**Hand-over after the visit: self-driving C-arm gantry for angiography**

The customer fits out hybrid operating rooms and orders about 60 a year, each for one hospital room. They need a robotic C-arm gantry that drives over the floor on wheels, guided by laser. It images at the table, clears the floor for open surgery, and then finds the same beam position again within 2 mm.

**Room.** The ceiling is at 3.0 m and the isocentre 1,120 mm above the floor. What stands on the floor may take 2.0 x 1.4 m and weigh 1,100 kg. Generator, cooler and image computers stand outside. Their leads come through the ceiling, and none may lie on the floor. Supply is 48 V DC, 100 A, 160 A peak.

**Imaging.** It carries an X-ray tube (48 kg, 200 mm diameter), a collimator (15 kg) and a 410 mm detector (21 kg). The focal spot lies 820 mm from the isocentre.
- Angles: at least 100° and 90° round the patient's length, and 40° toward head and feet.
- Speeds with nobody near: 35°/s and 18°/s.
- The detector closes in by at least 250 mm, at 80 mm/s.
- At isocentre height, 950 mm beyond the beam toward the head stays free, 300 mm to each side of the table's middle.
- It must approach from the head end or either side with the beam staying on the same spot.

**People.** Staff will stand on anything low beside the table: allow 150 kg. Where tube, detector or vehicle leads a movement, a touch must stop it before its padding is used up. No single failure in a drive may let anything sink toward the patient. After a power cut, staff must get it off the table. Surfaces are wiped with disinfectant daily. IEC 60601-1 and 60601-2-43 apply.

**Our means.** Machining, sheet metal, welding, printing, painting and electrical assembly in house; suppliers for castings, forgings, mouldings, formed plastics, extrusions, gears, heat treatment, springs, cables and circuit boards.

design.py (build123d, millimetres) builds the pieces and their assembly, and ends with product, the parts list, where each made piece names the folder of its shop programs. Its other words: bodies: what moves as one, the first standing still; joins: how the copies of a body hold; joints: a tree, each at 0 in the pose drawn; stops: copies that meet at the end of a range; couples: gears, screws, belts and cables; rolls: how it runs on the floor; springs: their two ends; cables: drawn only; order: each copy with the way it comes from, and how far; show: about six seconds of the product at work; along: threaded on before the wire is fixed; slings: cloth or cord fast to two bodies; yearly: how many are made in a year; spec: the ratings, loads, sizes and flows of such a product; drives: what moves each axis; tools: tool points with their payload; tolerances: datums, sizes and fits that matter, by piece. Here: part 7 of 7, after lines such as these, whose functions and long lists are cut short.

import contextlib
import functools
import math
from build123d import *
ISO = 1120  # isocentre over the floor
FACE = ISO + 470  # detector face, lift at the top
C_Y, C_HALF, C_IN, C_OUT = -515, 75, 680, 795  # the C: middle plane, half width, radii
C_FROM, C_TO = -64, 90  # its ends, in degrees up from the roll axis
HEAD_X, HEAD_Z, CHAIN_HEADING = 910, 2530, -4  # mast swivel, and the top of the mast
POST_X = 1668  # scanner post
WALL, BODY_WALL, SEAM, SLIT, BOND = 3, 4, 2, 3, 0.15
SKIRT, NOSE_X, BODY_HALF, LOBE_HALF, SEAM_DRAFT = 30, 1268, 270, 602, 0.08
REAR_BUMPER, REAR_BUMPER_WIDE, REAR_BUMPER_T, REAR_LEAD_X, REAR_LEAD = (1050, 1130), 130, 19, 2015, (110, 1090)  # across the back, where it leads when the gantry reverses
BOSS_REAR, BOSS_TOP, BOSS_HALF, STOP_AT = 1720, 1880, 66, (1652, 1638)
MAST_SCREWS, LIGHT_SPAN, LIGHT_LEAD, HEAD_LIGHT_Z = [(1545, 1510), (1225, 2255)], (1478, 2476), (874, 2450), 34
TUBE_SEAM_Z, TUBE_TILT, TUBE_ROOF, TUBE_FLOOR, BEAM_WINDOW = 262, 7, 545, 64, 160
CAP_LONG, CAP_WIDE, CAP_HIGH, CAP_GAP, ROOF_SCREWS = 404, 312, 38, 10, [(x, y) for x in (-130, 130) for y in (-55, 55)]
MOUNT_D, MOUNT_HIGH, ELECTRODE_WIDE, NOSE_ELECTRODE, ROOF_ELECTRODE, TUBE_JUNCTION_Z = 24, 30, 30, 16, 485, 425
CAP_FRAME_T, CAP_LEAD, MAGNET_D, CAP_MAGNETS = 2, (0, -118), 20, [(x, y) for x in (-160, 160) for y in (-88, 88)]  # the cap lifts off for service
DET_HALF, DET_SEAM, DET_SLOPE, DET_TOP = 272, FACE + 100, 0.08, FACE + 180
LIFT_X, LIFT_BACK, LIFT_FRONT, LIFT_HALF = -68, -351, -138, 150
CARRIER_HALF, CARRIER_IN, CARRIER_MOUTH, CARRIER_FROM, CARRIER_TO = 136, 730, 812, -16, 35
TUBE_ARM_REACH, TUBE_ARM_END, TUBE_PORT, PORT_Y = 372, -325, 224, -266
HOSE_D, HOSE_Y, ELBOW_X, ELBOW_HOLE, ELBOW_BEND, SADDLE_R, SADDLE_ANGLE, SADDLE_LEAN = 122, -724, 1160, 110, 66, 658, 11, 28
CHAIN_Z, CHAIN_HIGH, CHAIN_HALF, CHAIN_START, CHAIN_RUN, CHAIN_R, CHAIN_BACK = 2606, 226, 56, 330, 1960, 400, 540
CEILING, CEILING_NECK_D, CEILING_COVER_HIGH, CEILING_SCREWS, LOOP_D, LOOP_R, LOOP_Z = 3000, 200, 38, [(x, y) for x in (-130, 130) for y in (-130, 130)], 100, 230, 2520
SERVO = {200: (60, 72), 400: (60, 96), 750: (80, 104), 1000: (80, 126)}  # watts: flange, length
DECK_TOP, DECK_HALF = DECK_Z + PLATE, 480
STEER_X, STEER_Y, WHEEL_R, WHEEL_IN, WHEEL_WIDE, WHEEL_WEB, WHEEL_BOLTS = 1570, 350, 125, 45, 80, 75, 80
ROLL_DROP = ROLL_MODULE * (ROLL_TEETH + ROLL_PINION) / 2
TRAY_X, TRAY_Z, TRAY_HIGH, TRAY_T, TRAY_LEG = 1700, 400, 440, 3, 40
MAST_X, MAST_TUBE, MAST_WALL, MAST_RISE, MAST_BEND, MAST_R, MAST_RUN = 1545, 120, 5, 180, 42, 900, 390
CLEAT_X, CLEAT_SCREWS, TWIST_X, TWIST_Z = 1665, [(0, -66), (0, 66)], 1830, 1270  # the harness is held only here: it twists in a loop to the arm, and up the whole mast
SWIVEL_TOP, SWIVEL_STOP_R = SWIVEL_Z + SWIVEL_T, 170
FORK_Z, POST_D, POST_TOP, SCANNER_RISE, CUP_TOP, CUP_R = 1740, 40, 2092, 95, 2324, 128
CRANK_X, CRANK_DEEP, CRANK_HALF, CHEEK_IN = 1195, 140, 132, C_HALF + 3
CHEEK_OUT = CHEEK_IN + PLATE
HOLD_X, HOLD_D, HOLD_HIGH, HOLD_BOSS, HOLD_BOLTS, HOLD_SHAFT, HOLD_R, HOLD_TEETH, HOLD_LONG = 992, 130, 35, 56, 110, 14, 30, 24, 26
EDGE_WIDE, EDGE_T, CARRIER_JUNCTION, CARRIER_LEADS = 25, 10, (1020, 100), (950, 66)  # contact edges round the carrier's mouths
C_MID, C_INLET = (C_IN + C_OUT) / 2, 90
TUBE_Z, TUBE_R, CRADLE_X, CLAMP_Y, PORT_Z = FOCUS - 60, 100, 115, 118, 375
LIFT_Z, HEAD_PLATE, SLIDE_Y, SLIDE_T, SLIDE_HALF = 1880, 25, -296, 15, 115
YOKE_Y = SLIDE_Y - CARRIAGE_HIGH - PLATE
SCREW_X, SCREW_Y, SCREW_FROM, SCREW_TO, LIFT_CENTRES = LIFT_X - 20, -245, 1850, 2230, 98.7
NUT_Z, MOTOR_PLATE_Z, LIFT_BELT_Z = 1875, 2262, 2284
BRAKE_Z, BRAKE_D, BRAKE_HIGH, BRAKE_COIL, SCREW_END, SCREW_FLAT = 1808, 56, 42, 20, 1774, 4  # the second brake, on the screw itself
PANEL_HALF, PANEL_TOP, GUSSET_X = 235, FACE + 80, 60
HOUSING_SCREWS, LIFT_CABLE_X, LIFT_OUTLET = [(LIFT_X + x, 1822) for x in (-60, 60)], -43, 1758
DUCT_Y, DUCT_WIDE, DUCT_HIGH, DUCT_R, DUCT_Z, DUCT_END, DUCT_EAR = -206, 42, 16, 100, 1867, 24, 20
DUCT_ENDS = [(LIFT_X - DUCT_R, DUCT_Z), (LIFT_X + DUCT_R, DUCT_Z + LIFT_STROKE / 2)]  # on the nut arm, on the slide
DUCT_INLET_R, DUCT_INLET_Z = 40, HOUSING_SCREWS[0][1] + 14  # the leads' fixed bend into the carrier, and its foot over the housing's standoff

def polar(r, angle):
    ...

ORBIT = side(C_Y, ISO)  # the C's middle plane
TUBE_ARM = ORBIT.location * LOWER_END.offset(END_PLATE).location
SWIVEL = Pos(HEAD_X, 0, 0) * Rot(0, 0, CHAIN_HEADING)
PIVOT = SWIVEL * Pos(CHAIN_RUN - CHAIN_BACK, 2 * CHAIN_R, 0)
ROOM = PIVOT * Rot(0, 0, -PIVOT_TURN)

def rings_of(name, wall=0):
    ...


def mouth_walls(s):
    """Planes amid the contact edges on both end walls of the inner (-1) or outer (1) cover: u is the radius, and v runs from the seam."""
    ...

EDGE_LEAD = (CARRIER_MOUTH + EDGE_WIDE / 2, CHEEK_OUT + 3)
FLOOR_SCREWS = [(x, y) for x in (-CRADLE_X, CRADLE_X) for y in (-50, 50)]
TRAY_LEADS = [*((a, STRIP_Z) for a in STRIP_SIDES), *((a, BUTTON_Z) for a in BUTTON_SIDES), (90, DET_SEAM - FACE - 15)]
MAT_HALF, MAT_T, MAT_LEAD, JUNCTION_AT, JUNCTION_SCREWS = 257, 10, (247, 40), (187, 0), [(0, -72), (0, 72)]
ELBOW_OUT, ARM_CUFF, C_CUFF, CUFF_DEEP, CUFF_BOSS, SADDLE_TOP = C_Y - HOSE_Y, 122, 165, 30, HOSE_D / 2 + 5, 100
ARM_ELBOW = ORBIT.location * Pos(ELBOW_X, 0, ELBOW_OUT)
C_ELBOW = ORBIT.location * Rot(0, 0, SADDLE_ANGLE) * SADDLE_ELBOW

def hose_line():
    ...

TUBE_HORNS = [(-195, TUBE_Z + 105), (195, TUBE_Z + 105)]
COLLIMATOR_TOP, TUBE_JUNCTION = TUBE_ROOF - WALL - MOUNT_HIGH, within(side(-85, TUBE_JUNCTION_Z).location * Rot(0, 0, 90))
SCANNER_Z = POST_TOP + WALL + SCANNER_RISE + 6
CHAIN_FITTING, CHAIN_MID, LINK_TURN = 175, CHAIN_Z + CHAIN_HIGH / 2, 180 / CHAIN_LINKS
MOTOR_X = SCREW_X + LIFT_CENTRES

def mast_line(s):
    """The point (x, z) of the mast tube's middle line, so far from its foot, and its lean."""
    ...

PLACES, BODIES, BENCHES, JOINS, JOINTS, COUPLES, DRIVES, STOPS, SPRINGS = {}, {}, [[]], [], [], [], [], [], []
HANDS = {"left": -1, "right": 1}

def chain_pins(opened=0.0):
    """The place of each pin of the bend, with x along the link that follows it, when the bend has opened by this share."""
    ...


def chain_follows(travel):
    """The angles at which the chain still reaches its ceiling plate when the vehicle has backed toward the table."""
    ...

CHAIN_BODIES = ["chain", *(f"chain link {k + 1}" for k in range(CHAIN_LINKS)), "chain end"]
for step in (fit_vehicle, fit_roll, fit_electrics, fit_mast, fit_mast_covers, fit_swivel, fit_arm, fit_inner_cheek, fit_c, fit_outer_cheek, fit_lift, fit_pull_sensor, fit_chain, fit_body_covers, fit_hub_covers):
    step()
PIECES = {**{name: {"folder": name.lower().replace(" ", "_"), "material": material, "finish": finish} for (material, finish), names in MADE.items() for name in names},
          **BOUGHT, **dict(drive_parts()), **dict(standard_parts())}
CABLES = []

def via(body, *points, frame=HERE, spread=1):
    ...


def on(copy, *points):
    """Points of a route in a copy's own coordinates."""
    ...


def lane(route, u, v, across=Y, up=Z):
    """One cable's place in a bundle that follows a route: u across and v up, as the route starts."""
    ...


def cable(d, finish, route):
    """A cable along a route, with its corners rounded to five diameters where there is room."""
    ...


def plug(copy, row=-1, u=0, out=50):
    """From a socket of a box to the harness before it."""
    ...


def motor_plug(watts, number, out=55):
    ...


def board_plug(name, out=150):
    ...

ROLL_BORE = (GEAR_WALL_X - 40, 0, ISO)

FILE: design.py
MAST_WAY = [(x, 0, z) for x, z, _ in (mast_line(MAST_RISE + math.radians(MAST_BEND) * MAST_R * k / 6) for k in (1, 3, 5))]
UP_THE_MAST = via("vehicle", ROLL_BORE, (TWIST_X, 0, ISO), (TWIST_X, 0, TWIST_Z), (MAST_X, 0, TWIST_Z), *MAST_WAY, (1042, 0, 2460), (HEAD_X - 4, 0, HEAD_Z - 48))
ALONG_THE_CHAIN = (via("swivel", (0, 0, CHAIN_MID), frame=SWIVEL) + via("chain", (CHAIN_START + CHAIN_FITTING, 0, CHAIN_MID), frame=SWIVEL)
                   + [p for body, at in zip(CHAIN_BODIES, chain_pins()) for p in via(body, (0, 0, CHAIN_MID), frame=SWIVEL * at)] + via("chain end", (0, 0, CHAIN_MID), frame=PIVOT)
                   + via("ceiling", *((x - LOOP_R, 0, LOOP_Z - z) for x, z in (polar(LOOP_R / math.cos(math.radians(7.5)), 7.5 + 15 * k) for k in range(12))), (-2 * LOOP_R, 0, CEILING - 10), frame=ROOM))
TO_THE_C = (via("vehicle", ROLL_BORE) + via("arm", (CRANK_X + 110, 0, ISO), spread=4) + via("arm", (CRANK_X, 0, ISO), (CRANK_X, C_Y + 60, ISO), spread=8)
            + via("arm", (ELBOW_X, C_Y - 60, ISO), spread=6.5) + via("arm", (0, 0, CARRIER_HALF - 10 - ELBOW_OUT), frame=ARM_ELBOW, spread=1.5) + via("arm", (0, 0, 0), frame=ARM_ELBOW)
            + via("arm", *(hose_line() @ t for t in (0.12, 0.3, 0.45))) + via("C", *(hose_line() @ t for t in (0.6, 0.8)))
            + via("C", (0, 0, 0), frame=C_ELBOW))


def along_the_c(end):
    way = math.copysign(1, end)
    through_the_inlet = [(*polar(SADDLE_R - 23, SADDLE_ANGLE - way), 15), (*polar(C_MID + 2, SADDLE_ANGLE + 2 * way), -10)]
    return via("C", *through_the_inlet, *((*polar(C_MID - 10, SADDLE_ANGLE + (end - SADDLE_ANGLE) * k / 13), 0) for k in range(2, 13, 2)), frame=ORBIT.location)


TO_THE_TUBE = TO_THE_C + along_the_c(C_FROM) + via("C", (-14, 0, 60), (0, -12, 260), (0, -115, TUBE_ARM_REACH), (0, TUBE_ARM_END - 48, TUBE_ARM_REACH), frame=TUBE_ARM)
TO_THE_LIFT = TO_THE_C + along_the_c(C_TO) + via("C", (-95, C_Y, ISO + C_MID - 14), (-95, C_Y + 85, LIFT_Z - 20))


def from_the_ceiling(u, v):
    return lane(UP_THE_MAST + ALONG_THE_CHAIN, u, v)[:0:-1]


def from_the_tray(start, u, v, route):
    """From a plug into the harness where it enters the roll bore."""
    y = math.copysign(60, u) + u
    return start + via("vehicle", (1885, y, ISO - 120), (1770, y, ISO + 2 * v), (1640, u, ISO + v)) + lane(route, u, v)[1:]


def thin_lead(start, u, v, amid, route):
    """It passes the orbit gearbox at the harness's edge, and lies in its middle from the hose on."""
    return from_the_tray(start, u, v, route[:8]) + lane(route, amid, 0)[8:]


def wire_tube():
    trunk = lambda u, v: from_the_ceiling(u, v) + lane(TO_THE_TUBE, u, v)[1:]
    for (x, z), u in zip(TUBE_HORNS, (-18, 18)):
        cable(16, "#8d9094 plastic", trunk(u, -10) + via("C", (x, -152, z), (x, -65, z)))
        cable(12, "#2f62b0 plastic", trunk(7 * u / 6, 10) + via("C", (0.75 * x, -140, z - 40), (1.35 * x, -165, TUBE_Z), (1.35 * x, -TUBE_R - 5, TUBE_Z)))
    cable(10, "black rubber", trunk(0, -10) + via("C", (-10, -145, 470), (-10, -85, 470)))
    cable(10, "black rubber", trunk(10, 10) + via("C", (40, -150, 400), (262, -100, 440), (262, 0, 420), (262, 0, TUBE_Z + TUBE_R + 5)))
    cable(6, EARTH_LEAD, on("Earth stud-1", (0, 0, 12), (0, 0, 60)) + via("vehicle", (1600, 30, ISO)) + lane(TO_THE_TUBE, 30, -10)[1:] + via("C", (0, -130, TUBE_Z)) + on("Earth stud-2", (0, 0, 40), (0, 0, 12)))
    cable(6, EARTH_LEAD, on("Earth stud-1", (0, 0, 12), (0, 0, 50)) + via("vehicle", (1570, 65, ISO)) + via("arm", (CRANK_X + 60, 65, ISO)) + on("Earth stud-3", (0, 0, 50), (0, 0, 12)))
    socket = lambda k: on("Sensor junction-2", (0, 55 - 11 * k, 44), (0, 55 - 11 * k, 20))
    cable(6, SIGNAL_LEAD, thin_lead(board_plug("tube", 168), -30, -10, 0, TO_THE_TUBE) + via("C", (-100, -140, 380)) + on("Sensor junction-2", (0, 100, 12), (0, 65, 12)))
    cable(4, SIGNAL_LEAD, via("C", (-60, 25 - CAP_WIDE / 2, TUBE_ROOF + 7), (-30, CAP_LEAD[1], TUBE_ROOF + 20), (*CAP_LEAD, TUBE_ROOF + 24), (*CAP_LEAD, 510)) + socket(5))
    for k, (x, y) in zip((0, 1, 10, 9), FLOOR_SCREWS):
        z, s = TUBE_FLOOR + WALL + MOUNT_HIGH - 5, math.copysign(1, x)
        cable(3, SIGNAL_LEAD, via("C", (x - s * MOUNT_D / 2, y, z), (s * (84 - y / 25), y, z), (s * (84 - y / 25), -128, z + 40), (s * (84 - y / 25), -132, 390)) + socket(k))
    for k, (x, y) in zip((2, 3, 8, 7), ROOF_SCREWS):
        z, s = COLLIMATOR_TOP + 5, math.copysign(1, x)
        cable(3, SIGNAL_LEAD, via("C", (x - s * MOUNT_D / 2, y, z), (s * (95 - y / 25), y, z), (s * (95 - y / 25), -125, z)) + socket(k))
    cable(3, SIGNAL_LEAD, via("C", (150, -248, 312), (150, -215, 320), (140, -195, 400), (40, -140, 440)) + socket(6))
    cable(3, SIGNAL_LEAD, via("C", (-185, -178, 500), (-120, -135, 480)) + socket(4))


def wire_carrier():
    def from_the_board(name, u):
        """It leaves the harness between the cheeks."""
        return from_the_tray(board_plug(name, 164 + u / 10), u, 10, TO_THE_C[:4])[:-1] + via("arm", (CRANK_X - u, 80, -30), frame=ORBIT.location)

    cable(6, SIGNAL_LEAD, from_the_board("holding brake", 38) + on("Holding brake-1", *((*polar(HOLD_D / 2 + out, 45), 25) for out in (36, 10))))
    cable(4, SIGNAL_LEAD, board_plug("holding brake", 128) + plug("Servo drive-5", 1, -5, 30)[::-1])
    cable(4, SIGNAL_LEAD, from_the_board("carrier", -38) + on("Sensor junction-1", (16, -170, 48), (0, -95, 12), (0, -65, 12)))
    for s in (-1, 1):
        for way, wall in zip((-1, 1), mouth_walls(s)):
            edge, inward = wall.from_local_coords(EDGE_LEAD), wall.z_dir * math.copysign(1, -way * wall.z_dir.Y)
            over = s * (CHEEK_OUT + 14)
            cable(3, SIGNAL_LEAD, via("arm", edge + inward * (EDGE_T / 2), edge + inward * 30, (900, 110 * way, over), (*CARRIER_LEADS, over), (*CARRIER_LEADS, -30), frame=ORBIT.location)
                  + on("Sensor junction-1", *((0, 20 + 22 * s + 11 * way, z) for z in (48, 20))))


def wire_lift():
    def across_the_stroke(x, z, dip, deep):
        """Through the yoke, down under the lead bracket, and round the cable carrier so far from its side. Below it the leads are tied to the housing's standoff."""
        (x0, _), (x1, z1) = DUCT_ENDS
        y, bend = DUCT_Y + deep, [polar(DUCT_R / math.cos(math.radians(7.5)), 7.5 + 15 * k) for k in range(12)]
        return (via("C", *((LIFT_CABLE_X + x, v, LIFT_Z + z) for v in (YOKE_Y - 30, SLIDE_Y + 2 * SLIDE_T)), (LIFT_CABLE_X + x, y, LIFT_Z + z - dip),
                    (x0 + DUCT_INLET_R + 14, y, DUCT_INLET_Z), (x0, y, DUCT_INLET_Z), (x0, y, DUCT_INLET_Z + DUCT_INLET_R + 1))
                + via("lift", *((LIFT_X - u, y, z1 + DUCT_END + v) for u, v in bend), (x1, y, HOUSING_SCREWS[0][1] + 4)))

    size, long = SERVO[200]
    plug_x, turn_y, turn_z = MOTOR_X + size / 2 + 8, SLIDE_Y + SLIDE_T + 6, DUCT_ENDS[1][1] - 90  # the servo's lead turns back under the carrier, and rises to an angled socket
    cable(10, "#2e8b57 plastic", from_the_ceiling(-10, 10) + lane(TO_THE_LIFT, -10, 10)[1:] + across_the_stroke(0, -10, 16, 18)
          + via("lift", (LIFT_X, -195, LIFT_OUTLET), (LIFT_X, -60, LIFT_OUTLET), (LIFT_X, -60, PANEL_TOP + 24)))
    cable(MOTOR_LEADS[200], MOTOR_LEAD, from_the_tray(plug("Servo drive-3", 1), -1, 20, TO_THE_C[:1]) + lane(TO_THE_LIFT, 0, 12)[1:] + across_the_stroke(0, 1, 10, 7)[:-1]
          + via("lift", (DUCT_ENDS[1][0], DUCT_Y + 7, turn_z), *((plug_x + 10, turn_y, turn_z + z) for z in (0, 80)), *((plug_x, SCREW_Y, MOTOR_PLATE_Z + 4 - long - z) for z in (70, 0))))
    cable(6, SIGNAL_LEAD, thin_lead(board_plug("detector", 176), 30, 10, 8, TO_THE_LIFT) + across_the_stroke(5, -19, 22, 36)
          + via("lift", (LIFT_X + 9, -168, LIFT_OUTLET), (LIFT_X + 9, -100, LIFT_OUTLET), (LIFT_X + 20, 160, PANEL_TOP + 27)) + on("Sensor junction-3", (0, 160, 12), (0, 65, 12)))
    cable(6, SIGNAL_LEAD, thin_lead(board_plug("screw brake", 160), -30, 10, -8, TO_THE_LIFT) + across_the_stroke(-5, -19, 22, 28)
          + on("Screw brake-1", (52, 70, -8), (56, 0, 9 - BRAKE_HIGH), (BRAKE_D / 2, 0, 9 - BRAKE_HIGH)))
    cable(4, SIGNAL_LEAD, board_plug("screw brake", 132) + plug("Servo drive-3", 1, -5, 30)[::-1])
    over = PANEL_TOP + SLIDE_T + 40
    for k, (a, z) in enumerate([*TRAY_LEADS, (0, None)]):  # each runs round the gussets to its socket
        start = on("Detector tray-1", *((*polar(r, a), z) for r in (DET_HALF - 1, DET_HALF - 24))) if z else on("Detector tray-1", (*MAT_LEAD, DET_SEAM - FACE))
        x, y, socket_y = *tuple(start[-1][1])[:2], 12 * k - 48
        way = [(x, y, over - 15), *([(-200, 210, over - 15), (120, 210, over - 15)] if a == 180 else [(100, -245, PANEL_TOP + 10), (170, -200, over)] if a == 90 else [])]
        if a == 90:
            way[0] = (x, y, PANEL_TOP + 10)  # under the lift's housing
        cable(3, SIGNAL_LEAD, start + via("lift", *way) + on("Sensor junction-3", (0, socket_y, 40), (0, socket_y, 20)))

def wire_power():
    v, red, black = "vehicle", "#c0281e plastic", "black rubber"
    down_the_column = lambda u, y: from_the_ceiling(u, -28)[:-1] + via(v, (TWIST_X + 40, y / 2, ISO), (1900, y, 850))
    for k, finish in enumerate((red, black, EARTH_LEAD)):
        cable(MAIN_CORE, finish, down_the_column(13 * k - 13, 112 + 13 * k) + plug("Terminal block-1", -1, 13 * k - 13, 85)[::-1])
    cable(8, "#2e8b57 plastic", down_the_column(-24, -130) + plug("Navigation computer-1", 1, 12, 75)[::-1])
    for a, b, row, u in (("Terminal block-1", "Contactor-1", 1, 0), ("Contactor-1", "Contactor-2", -1, 6), ("Contactor-2", "Terminal block-2", 1, 0)):
        cable(MAIN_CORE, red, plug(a, row, u, 20) + plug(b, row, -u, 20)[::-1])
    cable(MAIN_CORE, black, plug("Terminal block-1", 1, 13, 36) + plug("Terminal block-2", 1, -13, 36)[::-1])
    for k, watts in enumerate((200, 400, 200, 1000, 750, 400, 200), 1):
        d = FEEDS[watts]
        cable(d, red, plug("Terminal block-2", -1, 9.5 * (k - 4), 50 + 2 * k) + plug(f"Servo drive-{k}", -1, 0, 50 + 2 * k)[::-1])
        cable(5, SIGNAL_LEAD, board_plug(f"drive {k}", 136) + plug(f"Servo drive-{k}", 1, 10, 34)[::-1])
        cable(3, SIGNAL_LEAD, plug(f"Servo drive-{k - 1}" if k > 1 else "Navigation computer-1", 1, -11, 24) + plug(f"Servo drive-{k}", 1, -11, 24)[::-1])
    cable(6, EARTH_LEAD, plug("Terminal block-1", 1, 28, 62) + via(v, (1875, 160, 930), (1600, 150, ISO + 100)) + on("Earth stud-1", (0, 0, 12)))
    under_the_tray = lambda y: via(v, (1800, y, TRAY_Z - 16), (1660, y, TRAY_Z - 16), (1640, y, DECK_TOP + 140))
    cable(7, red, plug("Terminal block-1", -1, -27, -10) + under_the_tray(105) + plug("Converter-1", 1, -15, 30)[::-1])
    cable(7, red, plug("Converter-1", -1, 0, 30) + plug("Battery-1", 1, 0, 30)[::-1])
    cable(5, red, plug("Navigation computer-1", -1, -12, 25) + via(v, (1838, -172, TRAY_Z - 16)) + under_the_tray(-172)[1:] + plug("Battery-1", -1, 25, 30)[::-1])
    cable(5, red, board_plug("supply", 84) + via(v, (1795, -72, TRAY_Z - 16), (1740, -105, TRAY_Z - 16)) + under_the_tray(-105)[1:] + plug("Battery-1", -1, 10, 30)[::-1])
    cable(6, SIGNAL_LEAD, plug("Navigation computer-1", -1, 0, 26) + board_plug("computer", 128)[::-1])
    cable(7, red, plug("Battery-1", 1, -25, 20) + plug("Rescue switch-1", -1, 0, 20)[::-1])
    cable(7, red, plug("Terminal block-2", 1, 22, -10) + via(v, (1815, 135, TRAY_Z - 16)) + under_the_tray(135)[1:] + plug("Rescue switch-1", 1, 8, 30)[::-1])
    for name, y, box in (("rescue", 160, "Rescue switch-1"), ("proximity", -145, "Proximity controller-1")):
        cable(5, SIGNAL_LEAD, board_plug(name, 112) + via(v, (1830, y, TRAY_Z - 16)) + under_the_tray(y)[1:] + plug(box, 1, -8, 30)[::-1])
    for k in (1, 2):
        cable(4, SIGNAL_LEAD, board_plug(f"contactor {k}", 95) + on(f"Contactor-{k}", (22, 20, 103), (22, 20, 80)))
        cable(3, red, board_plug("precharge", 104 + 4 * k) + plug(f"Terminal block-{k}", 1, 50 * k - 75, 2 + 4 * k)[::-1])
    cable(MOTOR_LEADS[1000], MOTOR_LEAD, plug("Servo drive-4", 1, 0, 102) + via(v, (1915, 0, ISO - ROLL_DROP + 114)) + motor_plug(1000, 1, 60))
    cable(MOTOR_LEADS[750], MOTOR_LEAD, from_the_tray(plug("Servo drive-5", 1, 0, 66), 44, 30, TO_THE_C[:1]) + via("arm", (CRANK_X + 110, 44, ISO + 40), (CRANK_X, 40, ISO + 90), (CRANK_X, -70, ISO + 92))
          + motor_plug(750, 1, 49))
    for k, (hand, s) in enumerate(HANDS.items(), 1):
        cable(MOTOR_LEADS[200], MOTOR_LEAD, plug(f"Servo drive-{4 + 3 * s}", 1, 0, 62) + via(v, (1878, s * 232, 700)) + motor_plug(200, k))
        cable(MOTOR_LEADS[400], MOTOR_LEAD, plug(f"Servo drive-{4 + 2 * s}", 1, 0, 75) + via(v, (1888, s * 248, 670), (1640, s * 240, 660), (STEER_X, s * 280, 550))
              + via(f"{hand} steering", (STEER_X + s * 90, s * STEER_Y, 470)) + motor_plug(400, k, 46))


def wire_sensors():
    v = "vehicle"
    for which, name, station, inward in (("leg", "leg", -24, (1330, -115, 60)), ("right", "body", 28, (1905, 50, 60)), ("left", "body", -28, (1905, -50, 60))):
        foot = rings_of(name)[0][abs(station)]
        under_the_skirt = Vector(foot.X, math.copysign(foot.Y, station), SKIRT - 4)
        way = [(1900, -25, 70), (1500, -25, 160), (1500, -100, 160), inward, (foot.X, -115, SKIRT - 4)] if name == "leg" else [(*inward[:2], SKIRT - 4)]
        cable(4, SIGNAL_LEAD, board_plug(f"{which} bumper", 190) + via(v, *way, tuple(under_the_skirt)))
    for k, (hand, s) in enumerate(HANDS.items(), 1):
        cable(4, SIGNAL_LEAD, board_plug(f"{hand} stop", 175) + via(v, (1890, s * 105, 960), (1710, s * 80, 1385), (1670, s * 10, 1480), (STOP_AT[0], s * 2, STOP_AT[1])) + on(f"Stop button-{k}", (0, 0, -44)))
        cable(4, SIGNAL_LEAD, board_plug(f"{hand} roll limit", 160) + via(v, (1875, s * 178, 860), (1470, s * 178, 850)) + on(f"Limit switch-{3 - k}", (0, 40, 5), (0, 8, 5)))
        cable(4, SIGNAL_LEAD, board_plug(f"{hand} pull", 182 + 3 * s) + via(v, (1900, s * 90, 1000), (TWIST_X, s * 42, ISO + 70)) + lane(UP_THE_MAST, s * 42, 0)[2:]
              + via("swivel", (0, s * 36, SWIVEL_TOP + 6), (-104, s * 50, SWIVEL_TOP + 5), (-104, s * 128, SWIVEL_TOP + 3), (-20, s * 146, SWIVEL_TOP + 20), (0, s * 146, SWIVEL_TOP + 45), frame=SWIVEL)
              + on(f"Limit switch-{2 + k}", (-s * 14, 0, 5)))
        cable(4, SIGNAL_LEAD, board_plug(f"{hand} rear", 206) + via(v, (1926, s * 90, 980), *((x, s * REAR_LEAD[0], REAR_LEAD[1]) for x in (REAR_LEAD_X - 40, REAR_LEAD_X))))
        for key in (2 * k - 1, 2 * k):
            cable(4, SIGNAL_LEAD, board_plug(f"{hand} grip", 198) + via(v, (1918, s * 100, 980)) + on(f"Push button-{key}", (0, 0, -55), (0, 0, -30)))
    sensor = lambda u: plug("Navigation computer-1", 1, u, 65) + via(v, (1880, u - 110, 1000))
    cable(6, SIGNAL_LEAD, sensor(-15) + via(v, (1720, -60, 1370), (POST_X + 22, 0, 1480), (POST_X + 22, 0, 1660), (POST_X, 0, FORK_Z - 20), (POST_X, 0, SCANNER_Z + 20)))
    cable(4, SIGNAL_LEAD, sensor(-6) + via(v, (1480, -90, 1310), (1412, -50, 1280)) + on("Read head-1", (-18, -3, 7)))
    for u, lane_u, end in ((-1, -31, via(v, (HEAD_X - 40, 0, HEAD_Z - 18), (HEAD_X - 100, 100, HEAD_Z - 16), (HEAD_X - 128, 104, HEAD_Z + 7)) + on("Read head-2", (18, 0, 7))),
                           (4, -36, via(v, (HEAD_X + 30, 0, LIGHT_LEAD[1]), (LIGHT_LEAD[0] - 2, 0, LIGHT_LEAD[1])))):
        cable(4, SIGNAL_LEAD, sensor(u) + lane(UP_THE_MAST, lane_u, -28)[2:-1] + end)
    for s in HANDS.values():
        cable(2, SIGNAL_LEAD, via(v, *((LIGHT_LEAD[0] + x, s * 2.2, LIGHT_LEAD[1]) for x in (-2, 20)))
              + on("Head bowl-1", (-62, s * 25, -8), (-68, s * 60, 12), (0, s * 160, HEAD_LIGHT_Z - 18), (0, s * 180, HEAD_LIGHT_Z), (0, s * 201, HEAD_LIGHT_Z)))


MOTOR_LEAD, SIGNAL_LEAD, EARTH_LEAD = "#e07b1e plastic", "#6f7378 plastic", "#a9c23f plastic"
MOTOR_LEADS, FEEDS, MAIN_CORE = {200: 10, 400: 12, 750: 15, 1000: 18}, {200: 7, 400: 8, 750: 11, 1000: 13}, 12  # diameters: cores of 1, 1.5, 4 and 6 mm2, and of 35 mm2
for wire in (wire_tube, wire_carrier, wire_lift, wire_power, wire_sensors):
    wire()

product = {
    "name": "Laser-guided angiography gantry",
    "yearly": 60,
    "pieces": PIECES,
    "bodies": BODIES,
    "joins": JOINS,
    "joints": JOINTS,
    "stops": STOPS,
    "couples": COUPLES,
    "drives": DRIVES,
    "springs": SPRINGS,
    "slings": [["Hose-1", "arm elbow", "saddle elbow"], *([f"{piece}-1", "lift", "C"] for piece in ("Lift bellows", "Lower lift bellows", "Lift cable carrier"))],
    "rolls": {"along": [1, 0, 0], "wheels": [[f"{hand} {joint}", f"{piece}-{k}"] for joint, piece in (("wheel", "Drive wheel"), ("castor wheel", "Castor wheel")) for k, hand in enumerate(HANDS, 1)]},
    # The gantry stands on its wheels. The room holds ceiling plate and gland; swivel, chain pins and pivot turn so that these stay in their place.
    "tools": [{"on": "Detector-1", "at": [0, 0, FACE], "payload_kg": 2}],  # a scatter grid and sterile drapes; tube and detector are pieces
    # Supply rails. Their leads run unbroken from plugs in the cabinets outside the room through ceiling gland, loop, chain and mast:
    #   48 V DC, 100 A, 160 A peak, which also takes back the braking energy: first terminal block, two contactors in series, second block with a fuse for each of the seven drives.
    #   Earth: a core of the supply to the earth bar, then to a stud each on column, arm and C; the lift is earthed through its servo's lead.
    #   24 V DC, 15 A: from the converter through the battery, for navigation computer and safety board; the board feeds contactor coils, brakes and limit switches.
    #   +62.5 and -62.5 kV, 1 A: from the generator to the tube's two sockets. Two hoses carry its oil.
    #   Anode stator, 230 V 8 A: from the generator's starter, on a lead of its own.
    #   24 V DC, 5 A: from the image cabinet, with the data in one lead each to collimator (40 W) and detector (60 W).
    # Drives 1 and 7: steering, 2 and 6: wheels, 3: lift, 4: roll, 5: orbit. One orange hybrid lead each carries phases, brake and encoder.
    #   Motor currents, rated and peak: 200 W 5 and 10 A, 400 W 10 and 20 A, 750 W 18 and 37 A, 1000 W 25 and 49 A. A brake lifts only while its drive reports torque.
    #   Drive 3 also reads the encoder on the ball screw, and drops the screw's brake if the two encoders disagree.
    #   Drive 5 does the same with the holding brake: a jumped tooth, a torn belt or the end of the range, seen by either encoder, drops both brakes.
    # Safety board, emergency stop: either stop button drops contactors, torque and brakes until the reset key is pressed; a welded contact bars the reset.
    # Safety board, protective stop: face mat and contact edge, tube mat and contact mounts, mouth edges, five bumpers, two roll limits and two pull switches each start the drives' safe stop 1 and drop the brakes.
    #   A drive then stops its axis under power and holds it; torque goes off after 0.3 s, when the brakes have closed.
    #   The back-off key bridges these contacts while it is held, at creep speed.
    # Safety board, safe speed: only the two outputs of the proximity controller free the drives for full speed. Within 100 mm of the detector's strips, the tube's electrodes or the floor bumpers,
    #   in reverse, in the last 10 degrees of the orbit, and while an orbit takes the tube over the leg, they keep to 5 deg/s, 30 mm/s on the lift and 80 mm/s on the floor.
    #   Slowing takes 57 mm at most. A touch then runs on 2.5 mm at the detector (mats of 10), 5 at the tube (mounts of 8), 3.5 at the carrier (edges of 10) and 6 on the floor (bumpers of 19).
    # Safety board, rescue: both release keys together lift the wheels' brakes from the battery. Unless a stop button is down, they also feed drives 1, 3 and 7 from it through the rescue switch;
    #   without the computer these raise the detector and set the wheels straight, so that the gantry can be pulled off the table whatever its roll and orbit.
    # Navigation computer: laser scanner, roll and swivel read heads, lights, the drives' bus, the link to the table, and through the board its states, the safe speed and the detector's keys.
    "cables": CABLES,
    "tolerances": {"together": [["Roll gear", "Stop dog"]]},  # their dowel holes are finished in line with the dog screwed on, so that both dowels share a blow
    "order": BENCHES[0],
    "show": [{"light": True, "move": {"left steering": 30, "right steering": 30}, "seconds": 0.3},
             {"move": {"left steering": 0, "right steering": 0}, "seconds": 0.3},
             {"move": chain_follows(-400), "seconds": 1.2},
             {"move": {"lift": -200}, "seconds": 0.7},
             {"move": {"orbit": 25}, "seconds": 0.8},
             {"move": {"orbit": -20}, "seconds": 1},
             {"move": {"arm roll": -90, "orbit": 0, "lift": 0}, "seconds": 1.2},
             {"move": {"arm roll": 90}, "seconds": 1.8}],
    "spec": {"grams": 950000, "volts": 48},
}
